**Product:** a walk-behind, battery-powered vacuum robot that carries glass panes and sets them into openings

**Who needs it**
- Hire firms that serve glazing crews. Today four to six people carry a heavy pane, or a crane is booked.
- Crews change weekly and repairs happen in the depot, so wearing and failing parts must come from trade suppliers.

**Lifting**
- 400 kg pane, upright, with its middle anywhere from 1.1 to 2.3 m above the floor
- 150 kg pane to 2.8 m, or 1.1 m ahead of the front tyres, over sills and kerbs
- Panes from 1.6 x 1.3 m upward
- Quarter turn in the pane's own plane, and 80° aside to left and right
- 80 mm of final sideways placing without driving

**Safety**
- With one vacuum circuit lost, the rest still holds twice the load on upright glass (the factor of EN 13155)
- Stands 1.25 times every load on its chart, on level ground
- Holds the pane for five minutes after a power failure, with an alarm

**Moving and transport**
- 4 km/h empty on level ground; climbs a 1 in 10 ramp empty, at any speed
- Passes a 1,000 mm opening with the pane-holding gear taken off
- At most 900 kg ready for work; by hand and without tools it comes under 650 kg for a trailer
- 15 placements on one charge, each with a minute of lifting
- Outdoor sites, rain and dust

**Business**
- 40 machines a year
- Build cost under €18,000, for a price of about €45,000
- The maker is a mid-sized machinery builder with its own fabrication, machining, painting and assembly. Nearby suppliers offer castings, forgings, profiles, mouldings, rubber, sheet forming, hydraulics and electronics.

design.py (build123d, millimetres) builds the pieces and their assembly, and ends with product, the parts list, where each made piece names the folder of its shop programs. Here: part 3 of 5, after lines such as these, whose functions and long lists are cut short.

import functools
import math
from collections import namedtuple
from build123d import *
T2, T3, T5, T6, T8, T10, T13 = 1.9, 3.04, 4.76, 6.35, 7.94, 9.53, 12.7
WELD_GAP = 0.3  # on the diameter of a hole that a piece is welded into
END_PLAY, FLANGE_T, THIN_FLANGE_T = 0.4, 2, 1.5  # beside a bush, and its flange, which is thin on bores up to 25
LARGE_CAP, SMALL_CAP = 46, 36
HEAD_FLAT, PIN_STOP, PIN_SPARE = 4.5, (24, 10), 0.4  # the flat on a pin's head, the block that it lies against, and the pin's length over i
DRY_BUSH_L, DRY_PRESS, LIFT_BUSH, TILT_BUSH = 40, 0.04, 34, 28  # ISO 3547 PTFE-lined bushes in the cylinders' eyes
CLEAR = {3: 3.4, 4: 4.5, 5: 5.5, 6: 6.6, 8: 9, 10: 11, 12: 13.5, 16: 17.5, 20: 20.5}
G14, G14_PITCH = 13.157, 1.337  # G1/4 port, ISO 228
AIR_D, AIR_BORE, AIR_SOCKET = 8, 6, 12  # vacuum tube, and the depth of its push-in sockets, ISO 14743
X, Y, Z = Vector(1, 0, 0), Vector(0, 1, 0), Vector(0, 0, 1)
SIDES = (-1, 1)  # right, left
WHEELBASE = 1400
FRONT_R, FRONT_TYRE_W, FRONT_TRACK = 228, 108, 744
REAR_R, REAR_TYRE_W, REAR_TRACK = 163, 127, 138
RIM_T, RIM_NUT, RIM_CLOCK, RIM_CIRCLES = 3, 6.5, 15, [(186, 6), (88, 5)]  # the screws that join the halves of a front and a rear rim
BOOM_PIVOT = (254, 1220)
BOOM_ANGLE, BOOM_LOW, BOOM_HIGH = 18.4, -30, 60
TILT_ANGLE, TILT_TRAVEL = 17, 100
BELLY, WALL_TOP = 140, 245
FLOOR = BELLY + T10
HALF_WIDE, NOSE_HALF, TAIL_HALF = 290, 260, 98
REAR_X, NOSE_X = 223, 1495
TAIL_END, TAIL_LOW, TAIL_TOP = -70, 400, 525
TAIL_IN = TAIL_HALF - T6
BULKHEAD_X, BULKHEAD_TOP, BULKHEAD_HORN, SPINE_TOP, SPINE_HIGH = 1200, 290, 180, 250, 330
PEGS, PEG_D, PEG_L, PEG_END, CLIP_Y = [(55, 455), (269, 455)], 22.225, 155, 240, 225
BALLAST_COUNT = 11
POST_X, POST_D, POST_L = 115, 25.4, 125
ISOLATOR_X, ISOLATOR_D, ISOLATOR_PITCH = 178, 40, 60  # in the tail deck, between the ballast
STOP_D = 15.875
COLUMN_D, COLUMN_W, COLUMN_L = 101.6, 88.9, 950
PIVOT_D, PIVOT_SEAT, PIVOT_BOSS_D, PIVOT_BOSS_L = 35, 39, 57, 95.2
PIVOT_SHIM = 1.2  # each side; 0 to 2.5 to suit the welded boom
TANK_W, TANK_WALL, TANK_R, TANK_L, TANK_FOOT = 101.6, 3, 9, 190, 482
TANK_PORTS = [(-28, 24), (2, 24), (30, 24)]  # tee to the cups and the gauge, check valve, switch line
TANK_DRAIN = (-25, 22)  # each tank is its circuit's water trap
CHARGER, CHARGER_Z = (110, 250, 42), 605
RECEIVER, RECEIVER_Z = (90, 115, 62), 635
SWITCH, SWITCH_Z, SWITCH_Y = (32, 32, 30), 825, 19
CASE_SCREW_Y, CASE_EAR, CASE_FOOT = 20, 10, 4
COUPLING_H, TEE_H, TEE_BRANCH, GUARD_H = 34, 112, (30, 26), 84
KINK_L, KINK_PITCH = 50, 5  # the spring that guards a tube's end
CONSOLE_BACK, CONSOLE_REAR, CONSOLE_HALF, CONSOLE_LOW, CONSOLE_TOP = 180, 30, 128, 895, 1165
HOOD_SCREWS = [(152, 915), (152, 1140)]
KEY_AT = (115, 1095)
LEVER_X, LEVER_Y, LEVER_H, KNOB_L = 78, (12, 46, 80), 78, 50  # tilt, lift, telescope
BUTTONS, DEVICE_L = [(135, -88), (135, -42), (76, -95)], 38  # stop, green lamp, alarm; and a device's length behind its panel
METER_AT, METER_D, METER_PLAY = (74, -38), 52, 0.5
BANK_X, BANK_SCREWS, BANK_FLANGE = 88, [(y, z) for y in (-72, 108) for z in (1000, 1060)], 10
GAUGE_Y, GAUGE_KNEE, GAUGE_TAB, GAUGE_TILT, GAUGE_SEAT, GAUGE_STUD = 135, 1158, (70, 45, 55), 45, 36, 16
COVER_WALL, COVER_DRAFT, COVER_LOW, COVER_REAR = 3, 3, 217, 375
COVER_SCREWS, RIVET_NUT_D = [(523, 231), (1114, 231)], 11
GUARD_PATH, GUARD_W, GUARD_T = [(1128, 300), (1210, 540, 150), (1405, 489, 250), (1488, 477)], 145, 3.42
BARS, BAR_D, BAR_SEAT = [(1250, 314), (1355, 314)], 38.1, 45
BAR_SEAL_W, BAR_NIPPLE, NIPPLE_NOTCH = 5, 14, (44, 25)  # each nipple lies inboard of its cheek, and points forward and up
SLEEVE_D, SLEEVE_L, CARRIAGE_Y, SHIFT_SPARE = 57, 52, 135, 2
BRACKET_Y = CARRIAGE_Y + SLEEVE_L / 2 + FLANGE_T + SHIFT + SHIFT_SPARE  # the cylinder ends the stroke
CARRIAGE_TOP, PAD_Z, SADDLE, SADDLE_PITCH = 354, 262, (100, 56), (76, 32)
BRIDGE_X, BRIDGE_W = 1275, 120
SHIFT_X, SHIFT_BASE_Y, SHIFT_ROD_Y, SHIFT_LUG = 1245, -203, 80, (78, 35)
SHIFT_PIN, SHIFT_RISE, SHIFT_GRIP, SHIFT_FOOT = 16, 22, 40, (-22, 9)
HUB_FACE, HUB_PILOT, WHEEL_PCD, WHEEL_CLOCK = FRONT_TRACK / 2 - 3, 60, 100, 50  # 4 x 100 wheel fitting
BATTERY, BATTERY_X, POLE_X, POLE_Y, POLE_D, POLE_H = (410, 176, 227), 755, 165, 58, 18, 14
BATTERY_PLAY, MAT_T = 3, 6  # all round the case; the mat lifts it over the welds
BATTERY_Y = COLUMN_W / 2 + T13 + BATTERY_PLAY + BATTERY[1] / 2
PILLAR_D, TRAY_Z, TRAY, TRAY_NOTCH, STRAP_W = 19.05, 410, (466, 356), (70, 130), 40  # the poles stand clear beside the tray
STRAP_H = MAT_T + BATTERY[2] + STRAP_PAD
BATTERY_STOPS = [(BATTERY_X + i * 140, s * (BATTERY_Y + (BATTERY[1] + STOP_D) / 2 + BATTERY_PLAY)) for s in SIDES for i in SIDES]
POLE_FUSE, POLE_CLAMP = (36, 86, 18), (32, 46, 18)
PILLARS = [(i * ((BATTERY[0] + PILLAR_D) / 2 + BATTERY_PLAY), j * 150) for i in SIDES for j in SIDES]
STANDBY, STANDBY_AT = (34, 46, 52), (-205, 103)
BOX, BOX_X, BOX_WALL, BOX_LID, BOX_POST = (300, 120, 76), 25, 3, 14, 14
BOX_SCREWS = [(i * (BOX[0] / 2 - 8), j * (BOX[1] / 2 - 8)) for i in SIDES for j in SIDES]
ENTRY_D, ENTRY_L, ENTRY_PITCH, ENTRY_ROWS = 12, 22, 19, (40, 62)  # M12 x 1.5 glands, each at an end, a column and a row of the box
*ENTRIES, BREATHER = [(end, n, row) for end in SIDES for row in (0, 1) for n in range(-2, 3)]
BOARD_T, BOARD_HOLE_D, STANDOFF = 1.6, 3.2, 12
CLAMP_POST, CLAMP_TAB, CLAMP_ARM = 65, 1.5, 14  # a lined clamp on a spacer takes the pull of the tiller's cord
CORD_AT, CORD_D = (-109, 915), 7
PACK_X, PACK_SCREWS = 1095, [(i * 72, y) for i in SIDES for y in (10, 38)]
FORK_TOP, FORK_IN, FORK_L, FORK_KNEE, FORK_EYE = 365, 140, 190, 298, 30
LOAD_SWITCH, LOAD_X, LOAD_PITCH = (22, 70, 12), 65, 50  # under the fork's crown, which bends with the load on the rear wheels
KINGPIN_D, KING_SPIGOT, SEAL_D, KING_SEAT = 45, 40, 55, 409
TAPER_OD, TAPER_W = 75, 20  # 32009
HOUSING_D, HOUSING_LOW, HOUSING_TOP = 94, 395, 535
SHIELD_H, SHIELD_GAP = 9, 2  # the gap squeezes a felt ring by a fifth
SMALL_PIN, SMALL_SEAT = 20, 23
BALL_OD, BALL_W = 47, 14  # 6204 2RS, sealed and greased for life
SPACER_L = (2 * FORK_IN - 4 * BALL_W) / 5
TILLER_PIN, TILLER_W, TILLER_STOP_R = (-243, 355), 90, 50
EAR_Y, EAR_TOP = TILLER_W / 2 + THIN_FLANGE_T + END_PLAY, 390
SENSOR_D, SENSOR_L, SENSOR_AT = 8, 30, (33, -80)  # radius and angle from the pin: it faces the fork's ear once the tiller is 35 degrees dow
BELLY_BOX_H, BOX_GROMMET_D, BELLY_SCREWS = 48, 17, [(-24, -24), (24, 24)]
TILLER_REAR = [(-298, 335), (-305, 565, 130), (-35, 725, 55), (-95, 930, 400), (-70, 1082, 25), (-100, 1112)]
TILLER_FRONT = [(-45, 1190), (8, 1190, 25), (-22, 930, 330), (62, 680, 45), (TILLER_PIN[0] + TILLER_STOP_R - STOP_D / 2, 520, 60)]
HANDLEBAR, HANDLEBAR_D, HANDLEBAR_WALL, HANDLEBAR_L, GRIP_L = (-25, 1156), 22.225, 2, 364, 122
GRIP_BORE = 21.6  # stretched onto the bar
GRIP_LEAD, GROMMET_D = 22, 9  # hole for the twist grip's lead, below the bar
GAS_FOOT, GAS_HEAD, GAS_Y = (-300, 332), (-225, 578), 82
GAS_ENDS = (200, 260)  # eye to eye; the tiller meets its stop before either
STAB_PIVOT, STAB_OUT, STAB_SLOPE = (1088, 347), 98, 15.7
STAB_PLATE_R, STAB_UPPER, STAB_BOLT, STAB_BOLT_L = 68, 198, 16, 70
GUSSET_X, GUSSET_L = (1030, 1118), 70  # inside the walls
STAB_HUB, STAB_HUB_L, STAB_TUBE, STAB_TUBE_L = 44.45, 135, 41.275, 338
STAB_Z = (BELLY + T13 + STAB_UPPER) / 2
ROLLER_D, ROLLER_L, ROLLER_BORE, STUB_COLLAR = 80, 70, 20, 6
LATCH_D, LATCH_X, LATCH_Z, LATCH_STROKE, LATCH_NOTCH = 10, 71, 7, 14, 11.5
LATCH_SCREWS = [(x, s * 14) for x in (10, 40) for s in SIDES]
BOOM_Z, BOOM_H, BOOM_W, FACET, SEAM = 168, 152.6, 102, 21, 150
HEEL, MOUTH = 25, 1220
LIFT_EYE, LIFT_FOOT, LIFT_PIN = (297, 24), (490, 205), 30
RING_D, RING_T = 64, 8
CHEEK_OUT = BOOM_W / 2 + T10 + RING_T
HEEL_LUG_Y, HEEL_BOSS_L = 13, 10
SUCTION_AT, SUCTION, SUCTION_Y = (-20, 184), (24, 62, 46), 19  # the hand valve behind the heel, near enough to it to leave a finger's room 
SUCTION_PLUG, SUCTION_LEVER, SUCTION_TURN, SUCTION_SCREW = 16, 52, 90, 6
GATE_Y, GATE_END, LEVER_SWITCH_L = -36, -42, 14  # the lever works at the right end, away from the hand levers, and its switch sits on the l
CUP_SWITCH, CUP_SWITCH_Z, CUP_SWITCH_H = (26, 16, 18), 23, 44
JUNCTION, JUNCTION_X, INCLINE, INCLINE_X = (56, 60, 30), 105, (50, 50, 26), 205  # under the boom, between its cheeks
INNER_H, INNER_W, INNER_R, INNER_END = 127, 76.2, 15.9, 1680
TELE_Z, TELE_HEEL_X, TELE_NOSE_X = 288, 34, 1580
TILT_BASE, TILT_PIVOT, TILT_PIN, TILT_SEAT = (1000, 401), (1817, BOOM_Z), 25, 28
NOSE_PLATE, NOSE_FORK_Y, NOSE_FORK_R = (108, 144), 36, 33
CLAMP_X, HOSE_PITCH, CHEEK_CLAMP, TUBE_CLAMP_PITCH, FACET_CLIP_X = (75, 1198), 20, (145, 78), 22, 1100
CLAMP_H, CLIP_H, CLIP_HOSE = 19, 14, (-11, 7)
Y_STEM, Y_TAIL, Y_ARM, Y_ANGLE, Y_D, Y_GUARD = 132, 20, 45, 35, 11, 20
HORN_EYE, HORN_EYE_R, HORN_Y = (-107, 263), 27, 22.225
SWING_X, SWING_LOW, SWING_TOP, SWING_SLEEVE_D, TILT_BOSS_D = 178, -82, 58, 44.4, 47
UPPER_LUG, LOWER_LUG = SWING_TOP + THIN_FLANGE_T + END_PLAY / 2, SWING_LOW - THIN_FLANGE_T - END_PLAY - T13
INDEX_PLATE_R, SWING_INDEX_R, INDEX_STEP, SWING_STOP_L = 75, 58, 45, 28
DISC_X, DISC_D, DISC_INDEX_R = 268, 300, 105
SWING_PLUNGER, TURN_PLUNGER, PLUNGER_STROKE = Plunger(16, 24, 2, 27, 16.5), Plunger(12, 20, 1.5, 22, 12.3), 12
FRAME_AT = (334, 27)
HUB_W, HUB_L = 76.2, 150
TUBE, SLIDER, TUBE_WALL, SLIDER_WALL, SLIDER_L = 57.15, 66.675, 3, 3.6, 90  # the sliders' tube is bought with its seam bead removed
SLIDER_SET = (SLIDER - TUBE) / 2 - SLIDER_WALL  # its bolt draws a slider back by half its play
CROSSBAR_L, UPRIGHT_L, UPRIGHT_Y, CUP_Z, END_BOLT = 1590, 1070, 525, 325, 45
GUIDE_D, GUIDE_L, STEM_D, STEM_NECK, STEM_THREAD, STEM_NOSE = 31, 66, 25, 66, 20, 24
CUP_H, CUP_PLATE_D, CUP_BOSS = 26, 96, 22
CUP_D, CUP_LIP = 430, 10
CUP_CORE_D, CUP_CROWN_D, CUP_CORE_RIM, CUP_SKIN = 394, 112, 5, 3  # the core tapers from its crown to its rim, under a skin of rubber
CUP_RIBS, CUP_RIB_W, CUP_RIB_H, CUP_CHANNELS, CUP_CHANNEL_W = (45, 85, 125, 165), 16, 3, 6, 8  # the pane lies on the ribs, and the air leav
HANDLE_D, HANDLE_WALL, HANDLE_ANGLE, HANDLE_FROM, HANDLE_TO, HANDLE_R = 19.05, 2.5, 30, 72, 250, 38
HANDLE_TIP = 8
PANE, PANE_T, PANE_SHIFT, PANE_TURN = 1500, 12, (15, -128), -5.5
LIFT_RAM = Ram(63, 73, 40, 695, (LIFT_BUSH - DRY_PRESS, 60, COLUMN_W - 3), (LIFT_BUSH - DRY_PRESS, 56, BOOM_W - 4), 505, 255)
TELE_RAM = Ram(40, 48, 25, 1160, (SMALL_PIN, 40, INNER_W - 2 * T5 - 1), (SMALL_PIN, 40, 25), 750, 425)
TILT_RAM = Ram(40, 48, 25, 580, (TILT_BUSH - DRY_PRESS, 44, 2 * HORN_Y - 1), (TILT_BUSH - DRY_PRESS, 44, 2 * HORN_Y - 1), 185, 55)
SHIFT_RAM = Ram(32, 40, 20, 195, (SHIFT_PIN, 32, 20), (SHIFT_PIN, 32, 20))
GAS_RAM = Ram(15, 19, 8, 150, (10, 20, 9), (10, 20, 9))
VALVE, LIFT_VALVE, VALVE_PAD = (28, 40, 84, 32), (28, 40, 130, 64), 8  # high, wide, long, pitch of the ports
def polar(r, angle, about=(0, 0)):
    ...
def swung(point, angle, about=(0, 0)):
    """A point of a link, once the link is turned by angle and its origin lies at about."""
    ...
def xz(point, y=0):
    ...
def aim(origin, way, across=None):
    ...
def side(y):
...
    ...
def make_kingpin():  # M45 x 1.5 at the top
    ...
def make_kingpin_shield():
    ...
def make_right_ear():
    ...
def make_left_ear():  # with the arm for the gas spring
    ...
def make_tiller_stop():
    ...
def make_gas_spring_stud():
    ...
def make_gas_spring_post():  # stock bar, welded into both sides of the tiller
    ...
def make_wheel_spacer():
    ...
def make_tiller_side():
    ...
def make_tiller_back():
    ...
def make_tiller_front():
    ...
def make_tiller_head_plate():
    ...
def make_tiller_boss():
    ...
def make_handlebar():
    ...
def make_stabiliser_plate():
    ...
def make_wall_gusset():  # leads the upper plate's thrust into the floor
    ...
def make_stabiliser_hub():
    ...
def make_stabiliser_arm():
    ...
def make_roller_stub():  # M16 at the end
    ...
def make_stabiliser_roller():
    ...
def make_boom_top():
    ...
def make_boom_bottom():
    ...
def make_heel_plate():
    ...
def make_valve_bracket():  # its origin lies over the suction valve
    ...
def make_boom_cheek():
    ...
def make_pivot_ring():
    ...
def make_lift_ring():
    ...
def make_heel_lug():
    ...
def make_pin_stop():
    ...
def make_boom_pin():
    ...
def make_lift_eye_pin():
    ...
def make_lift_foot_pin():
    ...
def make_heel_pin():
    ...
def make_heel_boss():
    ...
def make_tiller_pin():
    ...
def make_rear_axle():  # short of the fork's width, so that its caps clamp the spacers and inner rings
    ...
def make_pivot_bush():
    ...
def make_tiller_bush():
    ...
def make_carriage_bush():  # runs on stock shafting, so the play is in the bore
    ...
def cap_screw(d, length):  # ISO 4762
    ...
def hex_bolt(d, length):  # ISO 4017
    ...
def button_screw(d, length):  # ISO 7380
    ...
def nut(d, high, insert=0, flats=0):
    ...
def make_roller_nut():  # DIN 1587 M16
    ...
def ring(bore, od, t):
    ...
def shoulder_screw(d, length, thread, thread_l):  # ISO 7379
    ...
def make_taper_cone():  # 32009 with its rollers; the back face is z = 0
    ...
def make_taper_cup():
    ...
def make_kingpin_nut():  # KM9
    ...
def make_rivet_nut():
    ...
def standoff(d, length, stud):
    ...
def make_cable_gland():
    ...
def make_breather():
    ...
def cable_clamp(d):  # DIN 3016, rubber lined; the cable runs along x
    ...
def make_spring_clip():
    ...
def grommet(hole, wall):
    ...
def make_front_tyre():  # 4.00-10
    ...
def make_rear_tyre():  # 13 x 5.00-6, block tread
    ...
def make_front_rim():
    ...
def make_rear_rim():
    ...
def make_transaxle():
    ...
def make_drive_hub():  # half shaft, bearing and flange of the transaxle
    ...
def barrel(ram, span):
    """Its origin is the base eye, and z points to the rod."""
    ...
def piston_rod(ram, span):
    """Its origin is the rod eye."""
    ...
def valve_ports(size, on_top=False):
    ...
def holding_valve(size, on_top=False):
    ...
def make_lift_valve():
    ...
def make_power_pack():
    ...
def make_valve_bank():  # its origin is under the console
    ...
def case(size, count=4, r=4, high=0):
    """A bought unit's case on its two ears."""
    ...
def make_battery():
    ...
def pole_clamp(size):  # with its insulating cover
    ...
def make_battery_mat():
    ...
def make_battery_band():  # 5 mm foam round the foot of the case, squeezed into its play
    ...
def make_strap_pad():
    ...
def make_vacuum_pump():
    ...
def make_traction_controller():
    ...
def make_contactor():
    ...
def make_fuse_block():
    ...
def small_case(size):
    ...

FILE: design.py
def box_shell(high):
    """An open shell of the control box, with a post in each corner."""
    x, y = BOX[0] / 2, BOX[1] / 2
    block(-x, x, -y, y, 0, high, 8)
    block(BOX_WALL - x, x - BOX_WALL, BOX_WALL - y, y - BOX_WALL, BOX_WALL, high, 5, Mode.SUBTRACT)
    for at in BOX_SCREWS:
        boss(BOX_POST, at, Z, high)


def make_control_box():  # the boards' spacers hold it on the tray
    with BuildPart() as p:
        box_shell(BOX[2])
        for at in BOX_SCREWS:
            drill(5, (*at, BOX[2]), -Z, 10)
        for screw in BOARD_SCREWS:
            drill(CLEAR[3], spot(screw), Z, BOX_WALL)
        for mouth in BOX_HOLES.values():
            drill(ENTRY_D, spot(mouth), -way(mouth), BOX_WALL)
    return p.part


def make_box_lid():
    with BuildPart() as p:
        box_shell(BOX_LID)
        for at in BOX_SCREWS:
            drill(CLEAR[5], at, Z, BOX_LID)
    return p.part


def make_overload_switch():
    wide, long, high = LOAD_SWITCH
    with BuildPart() as p:
        block(-wide / 2, wide / 2, -long / 2, long / 2, 0, high, 3)
        for s in SIDES:
            drill(CLEAR[6], (0, s * LOAD_PITCH / 2, 0), Z, high)
    return p.part


def make_charger():
    with BuildPart() as p:
        case(CHARGER)
        with Locations((0, 0, CHARGER[2])), GridLocations(12, 1, 8, 1):
            Box(5, CHARGER[1], 8, mode=Mode.SUBTRACT)
    return p.part


def make_radio_receiver():
    with BuildPart() as p:
        case(RECEIVER, r=8)
        fillet(p.edges().group_by(Axis.Z)[-1], 4)
    return p.part


def make_vacuum_switch():
    with BuildPart() as p:
        case(SWITCH, 2)
        boss(14, (0, 0, SWITCH[2]), Z, 8)
        drill(AIR_D, (0, 0, SWITCH[2] + 8), -Z, AIR_SOCKET)
    return p.part


def make_isolator():  # lifts out of the deck with both leads on
    with BuildPart() as p:
        block(-24, 24, -ISOLATOR_PITCH / 2 - 8, ISOLATOR_PITCH / 2 + 8, 0, CASE_FOOT, 10)
        turned([(ISOLATOR_D, 45), (24, 24)], start=-45)
        block(-22, 22, -4, 4, 24, 42, 3)
        for s in SIDES:
            drill(CLEAR[5], (0, s * ISOLATOR_PITCH / 2, 0), Z, CASE_FOOT)
    return p.part


def panel_device(head, key=False):
    """A 22 mm control device with the given head; the panel's face is z = 0."""
    with BuildPart() as p:
        spun([(0, -DEVICE_L), (10, -DEVICE_L), (10, -14), (11, -14), (11, 0), (14.5, 0), *head])
        if key:
            block(-11, 11, -1.5, 1.5, head[-1][1], head[-1][1] + 26)
    return p.part


MUSHROOM = [(14.5, 14), (20, 17), (20, 28, 5), (0, 29)]
FLUSH_HEAD = [(14.5, 9), (11, 10), (11, 12), (0, 12)]
LENS = [(14.5, 3), (12, 3), (12, 7, 3), (0, 7)]
JOYSTICK = [(14.5, 3), (4, 6), (4, LEVER_H - KNOB_L - 1), (8, LEVER_H - KNOB_L), (10.5, LEVER_H, 4), (0, LEVER_H)]


def make_battery_meter():
    r = METER_D / 2
    with BuildPart() as p:
        spun([(0, -DEVICE_L), (r - 1, -DEVICE_L), (r - 1, -14), (r, -14), (r, 0), (r + 3, 0), (r + 3, 4, 2), (r - 2, 4), (r - 2, 3), (0, 3)])
    return p.part


def make_button_box():
    with BuildPart() as p:
        block(-36, 36, -36, 36, 0, BELLY_BOX_H, 10)
        fillet(p.edges().group_by(Axis.Z)[-1], 5)
        with BuildSketch(Plane.XY.offset(BELLY_BOX_H / 2)):  # the lid's seam
            box_section(74, 74, 1.8, 11)
        extrude(amount=1, mode=Mode.SUBTRACT)
        drill(22, (0, 0, 0), Z, BELLY_BOX_H)
        with Locations(*[(*at, BELLY_BOX_H) for at in BELLY_SCREWS]):
            CounterBoreHole(CLEAR[5] / 2, 5, BELLY_BOX_H - CASE_FOOT)
    return p.part


def grip(collar):
    with BuildPart() as p:
        spun([(GRIP_BORE / 2, 0), (GRIP_BORE / 2, -GRIP_L), (collar / 2, -GRIP_L), (collar / 2, 16 - GRIP_L), (16, 18 - GRIP_L), (16, 4, 3), (0, 4), (0, 0)])
        spun([(10, 3), (11.5, 3), (11.5, 4), (10, 4)], Mode.SUBTRACT)  # round the end cap
    return p.part


# ---- Vacuum fittings
def socket(mouth, inward, depth):
    """A push-in socket for the vacuum tube, and the passage behind it."""
    drill(AIR_D, mouth, inward, AIR_SOCKET)
    drill(AIR_BORE, mouth, inward, depth)


def fitting(body, high):
    """A G1/4 stud, a hexagon with its own sealing ring, a body and a push-in socket."""
    turned([(G14, 8), (body, high - 3), (12, 3)], start=-8, lead=0.5)
    hexagon(17, 0, 10)
    socket((0, 0, high), -Z, high + 8)


def kink_guard(start, direction):
    for along in range(0, KINK_L - KINK_PITCH, KINK_PITCH):
        boss(13, Vector(start) + direction * along, direction, 2)


def make_hose_coupling():
    with BuildPart() as p:
        fitting(15, COUPLING_H)
    return p.part


def make_drain_plug():
    with BuildPart() as p:
        turned([(G14, 8), (18, 3)], start=-8, lead=0.5)
        hexagon(13, 3, 9)
    return p.part


def make_check_valve():
    with BuildPart() as p:
        fitting(22, COUPLING_H)
    return p.part


def make_tank_tee():
    with BuildPart() as p:
        boss(13, (0, 0, TEE_BRANCH[1]), -X, TEE_BRANCH[0])
        boss(15, (0, 0, 0), Z, TEE_H - KINK_L - 8)
        kink_guard((0, 0, TEE_H - KINK_L), Z)
        fitting(11, TEE_H)
        socket((-TEE_BRANCH[0], 0, TEE_BRANCH[1]), X, TEE_BRANCH[0])
    return p.part


def make_guarded_coupling():
    with BuildPart() as p:
        boss(15, (0, 0, 0), Z, GUARD_H - KINK_L - 8)
        kink_guard((0, 0, GUARD_H - KINK_L), Z)
        fitting(11, GUARD_H)
    return p.part


def make_cup_switch():  # the cups' line runs through its hollow bolt
    long, wide, high = CUP_SWITCH
    with BuildPart() as p:
        block(0, long, -wide / 2, wide / 2, CUP_SWITCH_Z - high / 2, CUP_SWITCH_Z + high / 2, 3)
        fitting(15, CUP_SWITCH_H)
    return p.part


def make_gauge_coupling():  # seals on the end of the gauge's stud
    with BuildPart() as p:
        turned([(15, COUPLING_H - 3), (12, 3)], start=-6, lead=0.5)
        hexagon(17, -6, 6)
        drill(G14, (0, 0, 0), -Z, 6)
        socket((0, 0, COUPLING_H - 6), -Z, COUPLING_H)
    return p.part


def make_suction_valve():  # cups above, tanks below, vents behind
    x, y, z = (size / 2 for size in SUCTION)
    with BuildPart() as p:
        block(-x, x, GATE_END, y, -z, z, 3)
        drill(SUCTION_PLUG + 0.1, (0, GATE_END, 0), Y, y - GATE_END)
        block(-x, 3, GATE_Y - 3.1, GATE_Y + 3.1, -z, 3, mode=Mode.SUBTRACT)  # the gate of the lever
        for s in SIDES:
            drill(AIR_BORE, (0, s * SUCTION_Y, -z), Z, 2 * z)
            drill(AIR_BORE, (0, s * SUCTION_Y, 0), -X, x)
            drill(5, (s * SUCTION_SCREW, 0, z), -Z, 10)
            for t in SIDES:
                drill(G14, (0, s * SUCTION_Y, t * z), -t * Z, 10)
    return p.part


def make_suction_lever():  # pointing back it joins cups and tanks; down, it shuts the tanks and vents the cups
    with BuildPart() as p:
        boss(SUCTION_PLUG, (0, GATE_END, 0), Y, SUCTION[1] / 2 - GATE_END - END_PLAY)
        boss(6, (0, GATE_Y, 0), -X, SUCTION_LEVER)
        for s in SIDES:
            drill(AIR_BORE, (0, s * SUCTION_Y, -SUCTION_PLUG), Z, 2 * SUCTION_PLUG)
            drill(AIR_BORE - 0.5, (0, s * SUCTION_Y, 0), X, SUCTION_PLUG)
    return p.part


def make_lever_switch():  # senses the plug within 5 degrees of either end of its turn
    x, y = SUCTION[0] / 2, SUCTION[1] / 2
    with BuildPart() as p:
        block(-x, x, y, y + LEVER_SWITCH_L, -x, x, 3)
    return p.part


def make_vacuum_gauge():
    with BuildPart() as p:
        spun([(0, -GAUGE_STUD), (G14 / 2, -GAUGE_STUD), (G14 / 2, 0), (10, 0), (10, 9), (31.5, 9, 3), (31.5, 36), (29, 36), (29, 32), (0, 32)])
    return p.part


def make_gauge_dial():
    with BuildPart() as p:
        boss(58, (0, 0, 32), Z, 1.5)
        with Locations((0, 0, 33.5)), PolarLocations(24, 11, -45, 297):
            Box(5, 0.8, 0.8, mode=Mode.SUBTRACT)
        block(-21, 6, -0.8, 0.8, 33.5, 34.5)
    return p.part


def make_hose_clamp():  # DIN 3015 twin clamp
    with BuildPart() as p:
        block(-15, 15, -18, 18, 0, CLAMP_H, 2)
        drill(CLEAR[6], (0, 0, 0), Z, CLAMP_H)
        for s in SIDES:
            drill(10.4, (-15, s * HOSE_PITCH / 2, CLAMP_H / 2), X, 30)
    return p.part


def make_hose_clip():
    with BuildPart() as p:
        block(-14, 14, -20, 8, 0, CLIP_H, 2)
        drill(CLEAR[5], (0, 0, 0), Z, CLIP_H)
        drill(Y_D, (-14, *CLIP_HOSE), X, 28)
    return p.part


def make_tube_clamp():  # DIN 3015 single clamp
    with BuildPart() as p:
        block(-15, 15, -17, 17, 0, CLIP_H, 2)
        drill(AIR_D, (-15, 0, CLIP_H / 2), X, 30)
        for s in SIDES:
            drill(CLEAR[5], (0, s * TUBE_CLAMP_PITCH / 2, 0), Z, CLIP_H)
    return p.part


def make_y_piece():
    with BuildPart() as p:
        with Locations((Y_STEM, 0, 0)):
            Sphere(10)
        legs = [(Y_STEM + Y_TAIL, 180), (Y_ARM, Y_ANGLE), (Y_ARM, -Y_ANGLE)]
        for length, angle in legs:
            boss(Y_D, (Y_STEM, 0, 0), xz(polar(1, angle)), length)
        kink_guard((Y_GUARD, 0, 0), X)
        with Locations((Y_STEM, 0, 0)):
            Sphere(7, mode=Mode.SUBTRACT)
        for length, angle in legs:
            socket(xz(polar(length, angle, (Y_STEM, 0))), -xz(polar(1, angle)), length - 5)
    return p.part


def make_cup_plate():
    crown, face = CUP_BOSS + 6, CUP_BOSS + CUP_H - CUP_RIB_H - CUP_SKIN
    with BuildPart() as p:
        turned([(34, CUP_BOSS - 6), (CUP_PLATE_D, 6), (40, 6), (CUP_CORE_D, face - crown)], [(STEM_THREAD, STEM_NOSE + 3), (10, face - STEM_NOSE - 3)])
        spun([(CUP_CROWN_D / 2, crown), (CUP_CORE_D / 2, crown), (CUP_CORE_D / 2, face - CUP_CORE_RIM)], Mode.SUBTRACT)
    return p.part

def make_suction_cup():  # moulded over the core of its plate
    r, floor, plate = CUP_D / 2, CUP_H - CUP_RIB_H, make_cup_plate()
    with BuildPart() as p:
        shoulder = (CUP_CORE_D / 2 + CUP_SKIN, floor - CUP_CORE_RIM - 2 * CUP_SKIN, 6)
        spun([(5, 0), (CUP_CROWN_D / 2, 0), shoulder, (r, CUP_H - 4), (r, CUP_H), (r - CUP_LIP, CUP_H), (r - 24, floor), (5, floor)])
        with BuildSketch(Plane.XY.offset(floor)):
            for rib in CUP_RIBS[::-1]:
                Circle(rib + CUP_RIB_W / 2)
                Circle(rib - CUP_RIB_W / 2, mode=Mode.SUBTRACT)
            with PolarLocations(r / 2, CUP_CHANNELS):
                Rectangle(r, CUP_CHANNEL_W, mode=Mode.SUBTRACT)
        extrude(amount=CUP_RIB_H)
        with Locations((0, 0, -CUP_BOSS)):
            add(plate, mode=Mode.SUBTRACT)
    return p.part


def make_panel():
    with BuildPart() as p:
        block(-PANE / 2, PANE / 2, -PANE / 2, PANE / 2, 0, PANE_T)
    return p.part


# ---- Locks, each with its own spring inside
def plunger_body(size):
    with BuildPart() as p:
        boss(size.thread, (0, 0, -13), Z, 41)
        hexagon(size.flats, 0, 10)
        drill(size.pin + 0.1, (0, 0, -13), Z, 41)
        drill(size.pin + 3.1, (0, 0, 2), Z, PLUNGER_STROKE + 3)
    return p.part


def plunger_pin(size):
    with BuildPart() as p:
        turned([(size.pin, 15 + PLUNGER_STROKE), (size.pin + 3, 3), (size.pin, 24), (size.pin + 5, 12), (33, 11)], start=-13 - PLUNGER_STROKE)
    return p.part


def make_latch_body():
    with BuildPart() as p:
        block(0, 50, -20, 20, 0, CASE_FOOT, 3)
        extrude(Plane.YZ * outline([(-8, 0), (8, 0), (8, LATCH_Z + 8, 7), (-8, LATCH_Z + 8, 7)]), 50)
        drill(LATCH_D + 0.1, (0, 0, LATCH_Z), X, 50)
        drill(12.1, (8, 0, LATCH_Z), X, LATCH_STROKE + 3)
        for at in LATCH_SCREWS:
            drill(CLEAR[5], at, Z, CASE_FOOT)
    return p.part


def make_latch_bolt():
    with BuildPart() as p:
        with BuildSketch(Plane.YZ.offset(-15)):
            with Locations((0, LATCH_Z)):
                Circle(LATCH_D / 2)
        sweep(path=Plane.XZ * chain([(-15, LATCH_Z), (66, LATCH_Z, 10), (66, 32)], False))
        boss(12, (8, 0, LATCH_Z), X, 3)
        with Locations((66, 0, 36)):
            Sphere(13)
    return p.part


if __name__ == "__main__":
    # Chassis and column
    tanks = [COLUMN * Pos(0, s * (COLUMN_W + TANK_W) / 2, TANK_FOOT) for s in SIDES]
    ports = [[tank * Pos(x, s * y, TANK_L + T8) for s, tank in zip(SIDES, tanks)] for x, y in TANK_PORTS]
    gauges = [aim(xz(polar(GAUGE_SEAT, GAUGE_TILT, (CONSOLE_BACK, GAUGE_KNEE)), s * GAUGE_Y), xz(polar(1, GAUGE_TILT + 90))) for s in SIDES]
    gauge_tails = [gauge * aim((0, 0, -GAUGE_STUD), -Z) for gauge in gauges]
    buttons, levers, meter = [Pos(*at, CONSOLE_TOP) for at in BUTTONS], [Pos(LEVER_X, y, CONSOLE_TOP) for y in LEVER_Y], Pos(*METER_AT, CONSOLE_TOP)
    key = ends(KEY_AT, CONSOLE_HALF + T2)[0]
    tray = Pos(BATTERY_X, 0, TRAY_Z + T6)
    pack = Pos(PACK_X, 0, SPINE_TOP + T10)
    batteries = [Pos(BATTERY_X, s * BATTERY_Y, FLOOR + MAT_T) * Rot(0, 0, 90 - 90 * s) for s in SIDES]
    poles = [battery * aim((t * POLE_X, POLE_Y, BATTERY[2]), Z, -t * X) for battery in batteries for t in SIDES]  # plus, then minus
    strap = Pos(BATTERY_X, 0, FLOOR + STRAP_H)
    box = tray * Pos(BOX_X, 0)
    post = aim((CONSOLE_BACK - T6, *CORD_AT), -X, -Z)
    tank_bottoms = [tank * aim((0, 0, 0), -Z, s * X) for s, tank in zip(SIDES, tanks)]
    column_cases, tray_cases = [COLUMN * c[0] for c in COLUMN_CASES], [tray * c[0] for c in TRAY_CASES]

    # Running gear
    front_wheels, rear_wheels = ends((WHEELBASE, FRONT_R), FRONT_TRACK / 2), ends((0, REAR_R), REAR_TRACK / 2)
    ball_seats = [aim((0, s * y, REAR_R), s * Y) for s in SIDES for y in (SPACER_L / 2, 1.5 * SPACER_L + BALL_W)]
    taper_seats = [Pos(0, 0, KING_SEAT), aim((0, 0, HOUSING_TOP), -Z)]
    bar_sleeves = [aim(xz(bar, s * CARRIAGE_Y), s * Y, (X + Z).cross(s * Y)) for bar in BARS for s in SIDES]
    load_switch, tiller_switch = aim((LOAD_X, 0, FORK_TOP - T10), -Z), aim(xz(polar(*SENSOR_AT, TILLER_PIN), -TILLER_W / 2 - 1), Y)
    shift_base, shift_eye = (aim((SHIFT_X, y, CARRIAGE_TOP + T13 + SHIFT_RISE), Y, -Z) for y in (SHIFT_BASE_Y, SHIFT_ROD_Y))
    clevises = [aim(spot(eye), -s * X, -s * Y) * Pos(0, 0, z) for s, eye in zip(SIDES, (shift_base, shift_eye)) for z in (-SHIFT_GRIP / 2, SHIFT_GRIP / 2 - T10)]
    shift_bolts = [aim(spot(eye) + X * SHIFT_GRIP / 2, X) for eye in (shift_base, shift_eye)]
    gas_base, gas_eye = (Pos(0, GAS_Y, 0) * place for place in strut(GAS_FOOT, GAS_HEAD))
    gas_nuts = [aim(xz(at, GAS_Y + 4.75), Y) for at in (GAS_FOOT, GAS_HEAD)]
    brow, chin = xz(TILLER_FRONT[0]), xz(TILLER_REAR[-1])
    belly = aim((brow + chin) / 2, (brow - chin).cross(Y))
    stab_plates = [Pos(STAB_PIVOT[0], s * STAB_PIVOT[1], z + T13 / 2) * Rot(90 + 90 * s, 0, 0) * Pos(0, 0, -T13 / 2) for s in SIDES for z in (BELLY, STAB_UPPER)]
    beside = (STAB_HUB + STOP_D) / 2
    stab_stops = [Pos(STAB_PIVOT[0] + x, s * (STAB_PIVOT[1] - y), BELLY + T13) for s in SIDES for x, y in (swung((42, beside), -STAB_OUT), (-42, beside))]
    stabs = [Pos(STAB_PIVOT[0], s * STAB_PIVOT[1], STAB_Z) * Rot(0, 0, s * STAB_OUT) for s in SIDES]
    arms = [stab * Pos(STAB_HUB_L, 0, 0) * Rot(0, 90 + STAB_SLOPE, 0) for stab in stabs]
    rollers = [arm * Pos(0, 0, STAB_TUBE_L + STUB_COLLAR + 0.5) for arm in arms]
    latches = [stab * Pos(LATCH_X, 0, STAB_HUB / 2) for stab in stabs]

    # Boom, head and frame
    lift_base, lift_eye = strut(LIFT_FOOT, swung(LIFT_EYE, BOOM_ANGLE, BOOM_PIVOT))
    tele_base, tele_eye = (BOOM * place * Rot(0, 0, 180) for place in strut((TELE_NOSE_X, TELE_Z), (TELE_HEEL_X, TELE_Z)))
    tilt_base, tilt_eye = (BOOM * place for place in strut(TILT_BASE, swung(HORN_EYE, TILT_ANGLE, TILT_PIVOT)))
    valves = [base * aim((-ram.od / 2 - VALVE_PAD, 0, ram.valve), -X) for base, ram in ((lift_base, LIFT_RAM), (tele_base, TELE_RAM), (tilt_base, TILT_RAM))]
    oil_ports = [valve * mouth for valve, mouths in zip(valves, (valve_ports(LIFT_VALVE), valve_ports(VALVE, True), valve_ports(VALVE))) for mouth in mouths]
    elbows = [aim(spot(mouth), way(mouth), toward) for mouth, toward in zip(oil_ports, (-X - Z, -X - 6 * Z, Y, Y, X - 2 * Z, X - 2 * Z))]
    suction, boom_cases = BOOM * Pos(xz(SUCTION_AT)), [BOOM * c[0] for c in BOOM_CASES]
    to_tanks, to_cups = ([suction * aim((0, s * SUCTION_Y, t * SUCTION[2] / 2), t * Z) for s in SIDES] for t in SIDES)
    ring_side, ring_head = (BOOM * place for place in ends((TELE_NOSE_X, TELE_Z), INNER_W / 2 + T8 + END_PLAY / 2))
    clips = [BOOM * place for place in FACET_CLIPS]
    tube_clamps = [BOOM * place for place in ends(CHEEK_CLAMP, BOOM_W / 2 + T10)]
    wyes = [BOOM * Pos(spot(place, 0, *CLIP_HOSE)) * Rot(-45 * s, 0, 0) for s, place in zip(SIDES, FACET_CLIPS)]
    swing = HEAD * Pos(SWING_X, 0, 0)
    disc = HEAD * Pos(0, 0, FRAME_AT[1]) * across(DISC_X)
    hub_face = HUB_W / 2 + FLANGE_T + END_PLAY / 2
    plungers = [swing * Pos(SWING_INDEX_R, 0, UPPER_LUG + T13), FRAME * aim((-HUB_W / 2, *LOCK_AT), X)]
    handle = FRAME * Pos((HANDLE_D - HUB_W) / 2, 0, 0) * Rot(HANDLE_ANGLE, 0, 0)
    handle_tip = handle * aim((-HANDLE_R - HANDLE_TIP, 0, HANDLE_TO + HANDLE_R), -X)
    corners = [(s, t) for s in SIDES for t in SIDES]
    sliders = [*[FRAME * aim((-SLIDER_SET, s * UPRIGHT_Y, 0), Y, -X) for s in SIDES], *[FRAME * aim((-2 * SLIDER_SET, s * UPRIGHT_Y, t * CUP_Z), Z, -X) for s, t in corners]]
    guides = [FRAME * aim((-2 * SLIDER_SET, s * (UPRIGHT_Y - (SLIDER + GUIDE_D) / 2), t * CUP_Z), X) for s, t in corners]
    stem_tails = [guide * aim((0, 0, -GUIDE_L / 2 - 14), -Z) for guide in guides]
    cup_seat = GUIDE_L / 2 + STEM_NECK
    lips = cup_seat + CUP_BOSS + CUP_H - 2 * SLIDER_SET
    greased = [aim(xz(BOOM_PIVOT), Y, -Z), aim(spot(HEAD), Y), swing * Pos(0, 0, (SWING_LOW + SWING_TOP) / 2) * Rot(0, 0, -45), FRAME * aim((0, 0, 0), X, -Y)]
    nipples = [*[place * aim(Y * d / 2, Y) for place, d in zip(greased, (PIVOT_BOSS_D, TILT_BOSS_D, SWING_SLEEVE_D, HUB_W))], *[place * aim((0, SLEEVE_D / 2, -BAR_NIPPLE), Y) for place in bar_sleeves]]
    end_bolts = [FRAME * Pos(0, s * (CROSSBAR_L / 2 - END_BOLT), 0) for s in SIDES]

    # Headed pins: the link, the pin's place on it, half its grip, and the way from the head to its stop
    headed = [(Pos(), LIFT_FOOT, COLUMN_W / 2 + T13, Z), (BOOM, (0, 0), CHEEK_OUT, -Z), (BOOM, LIFT_EYE, CHEEK_OUT, -Z),
              (BOOM, TILT_BASE, HORN_Y + T10, -Z), (BOOM, TILT_PIVOT, NOSE_FORK_Y + T13, -X), (HEAD, HORN_EYE, HORN_Y + T10, 3 * X - 2 * Z)]
    pin_heads = [link * aim(xz(at, y), Y, -toward) for link, at, y, toward in headed]
    pin_tails = [link * ends(at, y + PIN_SPARE)[0] for link, at, y, _ in headed]
    pin_stops = [head * Pos(HEAD_FLAT - d / 2 - WELD_GAP, 0) * Rot(0, 0, 90) for head, d in zip(pin_heads, 3 * [LARGE_CAP] + 3 * [SMALL_CAP])]

    # Caps on the pins, right then left
    large_caps = [*[place for bar in BARS for place in ends(bar, BRACKET_Y + T13)], *pin_tails[:3]]
    heel_caps = [BOOM * place for place in ends((TELE_HEEL_X, TELE_Z), HEEL_LUG_Y + T8 + HEEL_BOSS_L)]
    small_caps = [*ends((0, REAR_R), FORK_IN + T10), *ends(TILLER_PIN, EAR_Y + T10), *heel_caps, swing * aim((0, 0, LOWER_LUG), -Z), swing * Pos(0, 0, UPPER_LUG + T13), *pin_tails[3:]]

    def copies(piece, places, base=Pos()):
        return [base * place * piece for place in places]

    def lifted(places, z):
        return [place * Pos(0, 0, z) for place in places]

    def behind(places, z):
        return [place * aim((0, 0, -z), -Z) for place in places]

    assembly = Compound(children=[
        Pos(0, 0, BELLY) * make_floor_plate(),  # Floor plate-1
        Pos(0, 0, FLOOR) * make_right_wall(),  # Right wall-1
        Pos(0, 0, FLOOR) * make_left_wall(),  # Left wall-1
        Pos(0, 0, FLOOR) * across(NOSE_X - T6) * make_front_wall(),  # Front wall-1
        Pos(0, 0, FLOOR) * across(REAR_X) * make_rear_wall(),  # Rear wall-1
        *copies(make_tail_plate(), pair(TAIL_IN, T6)),  # Tail plate
        Pos(0, 0, TAIL_LOW) * make_tail_floor(),  # Tail floor-1
        Pos(0, 0, TAIL_TOP - T10) * make_tail_deck(),  # Tail deck-1
        Pos(0, 0, TAIL_LOW + T10) * across(TAIL_END) * make_tail_end(),  # Tail end-1
        *copies(make_spine(), pair(COLUMN_W / 2, T13)),  # Spine
        across(BULKHEAD_X) * make_bulkhead(),  # Bulkhead-1
        *copies(make_bar_bracket(), pair(BRACKET_Y, T13)),  # Bar bracket
        Pos(BULKHEAD_X, -BRACKET_Y - T13, CARRIAGE_TOP) * make_shift_lug(),  # Shift lug-1
        *copies(make_shift_ear(), clevises[:2]),  # Shift ear
        Pos(PACK_X, 0, SPINE_TOP) * make_pack_shelf(),  # Pack shelf-1
        *copies(make_tray_pillar(), [Pos(BATTERY_X + x, y, FLOOR) for x, y in PILLARS]),  # Tray pillar
        Pos(BATTERY_X, 0, FLOOR) * make_strap_pillar(),  # Strap pillar-1
        Pos(0, 0, HOUSING_LOW) * make_steering_housing(),  # Steering housing-1
        *copies(make_stop_pin(), [*[Pos(*at, EAR_TOP - 14) for at in STEER_STOPS], *stab_stops, *[Pos(*at, FLOOR) for at in BATTERY_STOPS]]),  # Stop pin
        Pos(POST_X, 0, TAIL_TOP - T10) * make_hose_post(),  # Hose post-1
        *copies(make_ballast_peg(), [place for peg in PEGS for place in ends(peg, PEG_END)]),  # Ballast peg
        *copies(make_stabiliser_plate(), stab_plates),  # Stabiliser plate
        *copies(make_wall_gusset(), [aim((x + s * T10 / 2, s * (HALF_WIDE - T6), FLOOR), -s * X, -s * Y) for s in SIDES for x in GUSSET_X]),  # Wall gusset
        COLUMN * make_column(),  # Column-1
        COLUMN * Pos(0, 0, COLUMN_L) * make_column_cap(),  # Column cap-1
        *copies(make_column_ear(), pair(COLUMN_W / 2 - T13, T13), COLUMN),  # Column ear
        COLUMN * Pos(0, 0, COLUMN_L + T10) * across(COLUMN_D / 2 - T6) * make_column_web(),  # Column web-1
        greased[0] * make_pivot_boss(),  # Pivot boss-1
        *copies(make_pivot_bush(), ends(BOOM_PIVOT, PIVOT_BOSS_L / 2)),  # Pivot bush
        *copies(ring(PIVOT_D + 0.1, 45, PIVOT_SHIM), ends(BOOM_PIVOT, PIVOT_BOSS_L / 2 + FLANGE_T)),  # Pivot washer
        *copies(make_tank_tube(), tanks),  # Tank tube
        *copies(make_tank_bottom(), tank_bottoms),  # Tank bottom
        *copies(make_drain_plug(), [place * Pos(*TANK_DRAIN, T8) for place in tank_bottoms]),  # Drain plug
        *copies(make_tank_lid(), [tanks[0] * aim((0, 0, TANK_L + T8), -Z), tanks[1] * Pos(0, 0, TANK_L)]),  # Tank lid
        *copies(make_console_rib(), pair(COLUMN_W / 2, T6)),  # Console rib
        Pos(0, 0, CONSOLE_LOW) * make_console_back(),  # Console back-1
        Pos(0, 0, CONSOLE_TOP - T3) * make_console_top(),  # Console top-1
        *copies(make_gauge_bracket(), [Pos(CONSOLE_BACK, s * GAUGE_Y, GAUGE_KNEE) for s in SIDES]),  # Gauge bracket
        Pos(0, 0, CONSOLE_LOW) * make_console_hood(),  # Console hood-1
        *copies(button_screw(6, 10), [place for at in HOOD_SCREWS for place in ends(at, CONSOLE_HALF + T2)]),  # Hood screw
        Pos() * make_valve_bank(),  # Valve bank-1
        *copies(cap_screw(6, 16), [aim((CONSOLE_BACK - T6 - BANK_FLANGE, *at), -X) for at in BANK_SCREWS]),  # Bank screw
        *copies(panel_device(JOYSTICK), levers[::2]),  # Black lever
        levers[1] * panel_device(JOYSTICK),  # Red lever-1
        *copies(panel_device(MUSHROOM), [buttons[0], belly * Pos(0, 0, BELLY_BOX_H)]),  # Emergency stop button
        buttons[1] * panel_device(FLUSH_HEAD),  # Safe lamp-1
        buttons[2] * panel_device(LENS),  # Vacuum lamp-1
        key * panel_device(FLUSH_HEAD, key=True),  # Key switch-1
        *copies(nut(22, 5, flats=27), [*behind(buttons, T3), *behind([key], T2), *behind(levers, T3)]),  # Panel nut
        meter * make_battery_meter(),  # Battery meter-1
        behind([meter], T3)[0] * ring(METER_D, METER_D + 10, 8),  # Meter ring-1
        *copies(make_vacuum_gauge(), gauges),  # Vacuum gauge
        *copies(make_gauge_dial(), gauges),  # Gauge dial
        *copies(nut(G14, 6, flats=17), behind(gauges, T3)),  # Gauge nut
        *copies(make_gauge_coupling(), gauge_tails),  # Gauge coupling
        *copies(make_tank_tee(), ports[0]),  # Tank tee
        *copies(make_check_valve(), ports[1]),  # Check valve
        *copies(make_hose_coupling(), [*ports[2], *stem_tails]),  # Hose coupling
        column_cases[0] * make_charger(),  # Charger-1
        column_cases[1] * make_radio_receiver(),  # Radio receiver-1
        *copies(make_vacuum_switch(), column_cases[2:]),  # Vacuum switch
        ISOLATOR * make_isolator(),  # Isolator-1
        *copies(cap_screw(5, 10), lifted([*[COLUMN * place for place in COLUMN_SCREWS], *ISOLATOR_SCREWS], CASE_FOOT)),  # Case screw
        *copies(make_ballast_plate(), [pair(TAIL_HALF + k * T10, T10)[i] for i in (0, 1) for k in range(BALLAST_COUNT)]),  # Ballast plate
        *copies(make_spring_clip(), [aim(xz(peg, s * CLIP_Y), -Y) for peg in PEGS for s in SIDES]),  # Spring clip
        Pos() * make_cover(),  # Cover-1
        GUARDS[0] * make_right_mudguard(),  # Right mudguard-1
        GUARDS[1] * make_left_mudguard(),  # Left mudguard-1
        *copies(make_mudguard_flange(), [guard * place for guard, place in zip(GUARDS, pair(0, GUARD_T))]),  # Mudguard flange
        *copies(button_screw(6, 16), lifted(GUARD_BOLTS, GUARD_T)),  # Mudguard screw
        *copies(ring(6.4, 18, 1.6), behind(GUARD_BOLTS, COVER_WALL)),  # Mudguard washer
        *copies(nut(6, 5.2, 1.8), behind(GUARD_BOLTS, COVER_WALL + 1.6)),  # Mudguard nut
        *copies(make_rivet_nut(), [place for at in COVER_SCREWS for place in ends(at, HALF_WIDE - T6)]),  # Rivet nut
        *copies(button_screw(8, 20), [place for at in COVER_SCREWS for place in ends(at, HALF_WIDE)]),  # Cover screw
        *copies(make_battery_mat(), lifted(batteries, -MAT_T)),  # Battery mat
        *copies(make_battery(), batteries),  # Battery
        *copies(make_battery_band(), batteries),  # Battery band
        poles[0] * pole_clamp(POLE_FUSE),  # Pole fuse-1
        *copies(pole_clamp(POLE_CLAMP), poles[1:]),  # Pole clamp
        *copies(make_strap_pad(), lifted(batteries, BATTERY[2])),  # Strap pad
        strap * make_battery_strap(),  # Battery strap-1
        tray * Pos(0, 0, -T6) * make_electrics_tray(),  # Electrics tray-1
        pack * make_power_pack(),  # Power pack-1
        *copies(cap_screw(8, 16), [strap * Pos(0, 0, T3), *[tray * Pos(*at) for at in PILLARS], *[pack * Pos(*at, 6) for at in PACK_SCREWS]]),  # Deck screw
        *copies(make_vacuum_pump(), tray_cases[:2]),  # Vacuum pump
        tray_cases[2] * make_traction_controller(),  # Traction controller-1
        *copies(make_contactor(), tray_cases[3:5]),  # Contactor
        tray_cases[5] * make_fuse_block(),  # Fuse block-1
        tray_cases[6] * small_case(STANDBY),  # Standby battery-1
        *copies(cap_screw(5, 10), lifted(TRAY_SCREWS, CASE_FOOT), tray),  # Tray screw
        box * make_control_box(),  # Control box-1
        *copies(make_cable_gland(), [BOX_HOLES[entry] for entry in ENTRIES], box),  # Cable gland
        box * BOX_HOLES[BREATHER] * make_breather(),  # Breather-1
        *copies(standoff(3, STANDOFF, 8), lifted(BOARD_SCREWS, BOX_WALL), box),  # Standoff
        *copies(make_vacuum_board(), lifted(BOARDS[:2], BOX_WALL + STANDOFF), box),  # Vacuum board
        box * BOARDS[2] * Pos(0, 0, BOX_WALL + STANDOFF) * make_valve_board(),  # Valve board-1
        *copies(cap_screw(3, 6), lifted(BOARD_SCREWS, BOX_WALL + STANDOFF + BOARD_T), box),  # Board screw
        box * aim((0, 0, BOX[2] + BOX_LID), -Z) * make_box_lid(),  # Box lid-1
        *copies(button_screw(5, 20), [Pos(*at, BOX[2] + BOX_LID) for at in BOX_SCREWS], box),  # Lid screw
        post * standoff(5, CLAMP_POST, 6),  # Clamp spacer-1
        *copies(cable_clamp(CORD_D), [post * Pos(0, 0, CLAMP_POST), BOOM_CORD_CLAMP]),  # Cord clamp
        post * Pos(0, 0, CLAMP_POST + CLAMP_TAB) * cap_screw(5, 10),  # Cable clamp screw-1
        behind([BOOM_CORD_CLAMP], T6)[0] * cap_screw(5, 16),  # Boom cord screw-1
        BOOM_CORD_CLAMP * Pos(0, 0, CLAMP_TAB) * nut(5, 4.7, 1.5),  # Boom cord nut-1
        *copies(make_guide_bar(), [aim(xz(bar, -BRACKET_Y - T13), Y) for bar in BARS]),  # Guide bar
        *copies(make_carriage_cheek(), pair(CARRIAGE_Y - T10 / 2, T10)),  # Carriage cheek
        *copies(make_carriage_sleeve(), bar_sleeves),  # Carriage sleeve
        *copies(make_carriage_bush(), lifted(bar_sleeves, SLEEVE_L / 2)),  # Carriage bush
        *copies(ring(BAR_D, BAR_SEAT, BAR_SEAL_W), lifted(bar_sleeves, 1 - SLEEVE_L / 2)),  # Bar wiper
        Pos(BRIDGE_X, 0, CARRIAGE_TOP) * make_carriage_bridge(),  # Carriage bridge-1
        *copies(make_shift_ear(), clevises[2:]),  # Bridge ear
        *copies(make_axle_saddle(), [Pos(WHEELBASE, s * CARRIAGE_Y, PAD_Z) for s in SIDES]),  # Axle saddle
        Pos(WHEELBASE, 0, FRONT_R) * make_transaxle(),  # Transaxle-1
        *copies(make_drive_hub(), ends((WHEELBASE, FRONT_R), HUB_FACE)),  # Drive hub
        *copies(cap_screw(8, 25), [aim((WHEELBASE + i * SADDLE_PITCH[0] / 2, s * CARRIAGE_Y + j * SADDLE_PITCH[1] / 2, PAD_Z - 14), -Z) for s in SIDES for i, j in corners]),  # Saddle screw

        shift_base * barrel(SHIFT_RAM, SHIFT_SPAN),  # Shift cylinder-1
        shift_eye * piston_rod(SHIFT_RAM, SHIFT_SPAN),  # Shift rod-1
        *copies(shoulder_screw(SHIFT_PIN, SHIFT_GRIP, 12, 18), shift_bolts),  # Shift bolt
        *copies(ring(13, 24, 2.5), behind(shift_bolts, SHIFT_GRIP)),  # Shift washer
        *copies(nut(12, 10.8, 3.6), behind(shift_bolts, SHIFT_GRIP + 2.5)),  # Shift nut
        *copies(make_front_rim(), front_wheels),  # Front rim
        *copies(make_front_tyre(), front_wheels),  # Front tyre
        *copies(hex_bolt(12, 20), [wheel * Pos(*polar(WHEEL_PCD / 2, WHEEL_CLOCK + 90 * k), RIM_T) for wheel in front_wheels for k in range(4)]),  # Wheel bolt
        Pos() * make_steering_fork(),  # Steering fork-1
        Pos(0, 0, FORK_TOP) * make_kingpin(),  # Kingpin-1
        load_switch * make_overload_switch(),  # Overload switch-1
        *copies(cap_screw(6, 20), [Pos(0, s * LOAD_PITCH / 2, LOAD_SWITCH[2]) for s in SIDES], load_switch),  # Overload screw
        *copies(make_taper_cone(), taper_seats),  # Taper bearing cone
        *copies(make_taper_cup(), taper_seats),  # Taper bearing outer ring
        Pos(0, 0, HOUSING_LOW + 1) * ring(SEAL_D, TAPER_OD, 10),  # Kingpin seal-1
        Pos(0, 0, HOUSING_TOP) * ring(80, 92, SHIELD_GAP),  # Felt ring-1
        Pos(0, 0, HOUSING_TOP) * make_kingpin_shield(),  # Kingpin shield-1
        Pos(0, 0, HOUSING_TOP + SHIELD_H) * make_kingpin_nut(),  # Kingpin lock nut-1
        side(-EAR_Y) * make_right_ear(),  # Right ear-1
        side(EAR_Y + T10) * make_left_ear(),  # Left ear-1
        aim(xz(polar(TILLER_STOP_R, 0, TILLER_PIN), -EAR_Y - T10), Y) * make_tiller_stop(),  # Tiller stop-1
        aim(xz(GAS_FOOT, EAR_Y), Y) * make_gas_spring_stud(),  # Gas spring stud-1
        aim((0, 0, REAR_R), Y) * make_rear_axle(),  # Rear axle-1
        *copies(make_wheel_spacer(), [aim((0, k * (SPACER_L + BALL_W), REAR_R), Y) for k in range(-2, 3)]),  # Wheel spacer
        *copies(ring(SMALL_PIN, 28.6, BALL_W), ball_seats),  # Wheel bearing inner
        *copies(ring(29.2, BALL_OD, BALL_W), ball_seats),  # Wheel bearing outer
        *copies(make_rear_rim(), rear_wheels),  # Rear rim
        *copies(make_rear_tyre(), rear_wheels),  # Rear tyre
        *copies(cap_screw(8, 16), [wheel * Pos(*at, RIM_T) for wheels, screws in ((front_wheels, FRONT_RIM_SCREWS), (rear_wheels, REAR_RIM_SCREWS)) for wheel in wheels for at in screws]),  # Rim screw
        aim(xz(TILLER_PIN), Y) * make_tiller_pin(),  # Tiller pin-1
        *copies(make_tiller_side(), pair(TILLER_W / 2 - T3, T3)),  # Tiller side
        Pos() * make_tiller_back(),  # Tiller back-1
        Pos() * make_tiller_front(),  # Tiller front-1
        belly * Pos(0, 0, -T6) * make_tiller_head_plate(),  # Tiller head plate-1
        aim(xz(TILLER_PIN), Y) * make_tiller_boss(),  # Tiller boss-1
        *copies(make_tiller_bush(), ends(TILLER_PIN, TILLER_W / 2)),  # Tiller bush
        tiller_switch * round_bar(SENSOR_D, SENSOR_L),  # Tiller switch-1
        tiller_switch * Pos(0, 0, 1 + T3) * nut(SENSOR_D, 4),  # Tiller switch nut-1
        aim(xz(HANDLEBAR, -HANDLEBAR_L / 2), Y) * make_handlebar(),  # Handlebar-1
        ends(HANDLEBAR, HANDLEBAR_L / 2)[0] * grip(46),  # Throttle grip-1
        ends(HANDLEBAR, HANDLEBAR_L / 2)[1] * grip(40),  # Plain grip-1
        ends((HANDLEBAR[0], HANDLEBAR[1] - GRIP_LEAD), TILLER_W / 2)[0] * grommet(GROMMET_D, T3),  # Grommet-1
        belly * grommet(BOX_GROMMET_D, T6),  # Box grommet-1
        belly * make_button_box(),  # Button box-1
        *copies(cap_screw(5, 10), [Pos(*at, CASE_FOOT) for at in BELLY_SCREWS], belly),  # Box screw
        aim(xz(GAS_HEAD, -TILLER_W / 2), Y) * make_gas_spring_post(),  # Gas spring post-1
        gas_base * barrel(GAS_RAM, GAS_ENDS),  # Gas spring tube-1
        gas_eye * piston_rod(GAS_RAM, GAS_ENDS),  # Gas spring rod-1
        *copies(ring(8.4, 16, 1.6), gas_nuts),  # Stud washer
        *copies(nut(8, 6.8, 2.4), lifted(gas_nuts, 1.6)),  # Stud nut
        *copies(make_stabiliser_hub(), stabs),  # Stabiliser hub
        *copies(make_stabiliser_arm(), arms),  # Stabiliser arm
        *copies(make_roller_stub(), lifted(arms, STAB_TUBE_L)),  # Roller stub
        *copies(make_stabiliser_roller(), rollers),  # Stabiliser roller
        *copies(ring(17, 30, 3), lifted(rollers, ROLLER_L + 0.5)),  # Roller washer
        *copies(make_roller_nut(), lifted(rollers, ROLLER_L + 3.5)),  # Roller nut
        *copies(shoulder_screw(STAB_BOLT, STAB_BOLT_L, 12, 18), lifted(stabs, STAB_UPPER + T13 - STAB_Z)),  # Stabiliser bolt
        *copies(ring(13, 24, 2.5), behind(stabs, STAB_Z - BELLY)),  # Stabiliser washer
        *copies(nut(12, 10.8, 3.6), behind(stabs, STAB_Z - BELLY + 2.5)),  # Stabiliser nut
        *copies(make_latch_body(), latches),  # Latch body
        *copies(make_latch_bolt(), latches),  # Latch bolt
        *copies(cap_screw(5, 10), [latch * Pos(*at, CASE_FOOT) for latch in latches for at in LATCH_SCREWS]),  # Latch screw
        BOOM * make_boom_top(),  # Boom top-1
        BOOM * make_boom_bottom(),  # Boom bottom-1
        BOOM * Pos(0, 0, BOOM_Z) * across(HEEL - T5) * make_heel_plate(),  # Heel plate-1
        suction * Pos(0, 0, SUCTION[2] / 2) * make_valve_bracket(),  # Valve bracket-1
        suction * make_suction_valve(),  # Suction valve-1
        suction * make_suction_lever(),  # Suction lever-1
        suction * make_lever_switch(),  # Lever switch-1
        *copies(make_cup_switch(), to_cups),  # Cup switch
        boom_cases[0] * small_case(JUNCTION),  # Junction box-1
        boom_cases[1] * small_case(INCLINE),  # Inclination switch-1
        *copies(cap_screw(5, 10), lifted(BOOM_SCREWS, CASE_FOOT), BOOM),  # Boom case screw
        *copies(cap_screw(5, 10), [Pos(s * SUCTION_SCREW, 0, SUCTION[2] / 2 + T3) for s in SIDES], suction),  # Suction valve screw
        *copies(make_guarded_coupling(), to_tanks),  # Guarded coupling
        *copies(make_boom_cheek(), pair(BOOM_W / 2, T10), BOOM),  # Boom cheek
        *copies(make_pivot_ring(), ends((0, 0), CHEEK_OUT - RING_T / 2), BOOM),  # Pivot ring
        *copies(make_lift_ring(), ends(LIFT_EYE, CHEEK_OUT - RING_T / 2), BOOM),  # Lift ring
        *copies(make_heel_lug(), pair(HEEL_LUG_Y, T8), BOOM),  # Heel lug
        *copies(make_heel_boss(), ends((TELE_HEEL_X, TELE_Z), HEEL_LUG_Y + T8 + HEEL_BOSS_L / 2), BOOM),  # Heel boss
        *copies(make_pin_stop(), pin_stops[:3]),  # Pin stop
        *copies(make_pin_stop(), pin_stops[3:5]),  # Nose pin stop
        pin_stops[5] * make_pin_stop(),  # Horn pin stop-1
        pin_heads[1] * make_boom_pin(),  # Boom pin-1
        pin_heads[2] * make_lift_eye_pin(),  # Lift eye pin-1
        pin_heads[0] * make_lift_foot_pin(),  # Lift foot pin-1
        aim(spot(tele_eye), Y) * make_heel_pin(),  # Heel pin-1
        lift_base * barrel(LIFT_RAM, LIFT_SPAN),  # Lift cylinder-1
        lift_eye * piston_rod(LIFT_RAM, LIFT_SPAN),  # Lift rod-1
        *copies(ring(LIFT_PIN, LIFT_BUSH, DRY_BUSH_L), behind([eye * end for eye, size in ((lift_base, LIFT_RAM.base), (lift_eye, LIFT_RAM.eye)) for end in ends((0, 0), size[2] / 2)], 0)),  # Lift bush
        tele_base * barrel(TELE_RAM, TELE_SPAN),  # Telescope cylinder-1
        tele_eye * piston_rod(TELE_RAM, TELE_SPAN),  # Telescope rod-1
        tilt_base * barrel(TILT_RAM, TILT_SPAN),  # Tilt cylinder-1
        tilt_eye * piston_rod(TILT_RAM, TILT_SPAN),  # Tilt rod-1
        *copies(ring(TILT_PIN, TILT_BUSH, DRY_BUSH_L), [aim(spot(eye, y=-DRY_BUSH_L / 2), Y) for eye in (tilt_base, tilt_eye)]),  # Tilt bush
        valves[0] * make_lift_valve(),  # Lift valve-1
        valves[1] * holding_valve(VALVE, on_top=True),  # Telescope valve-1
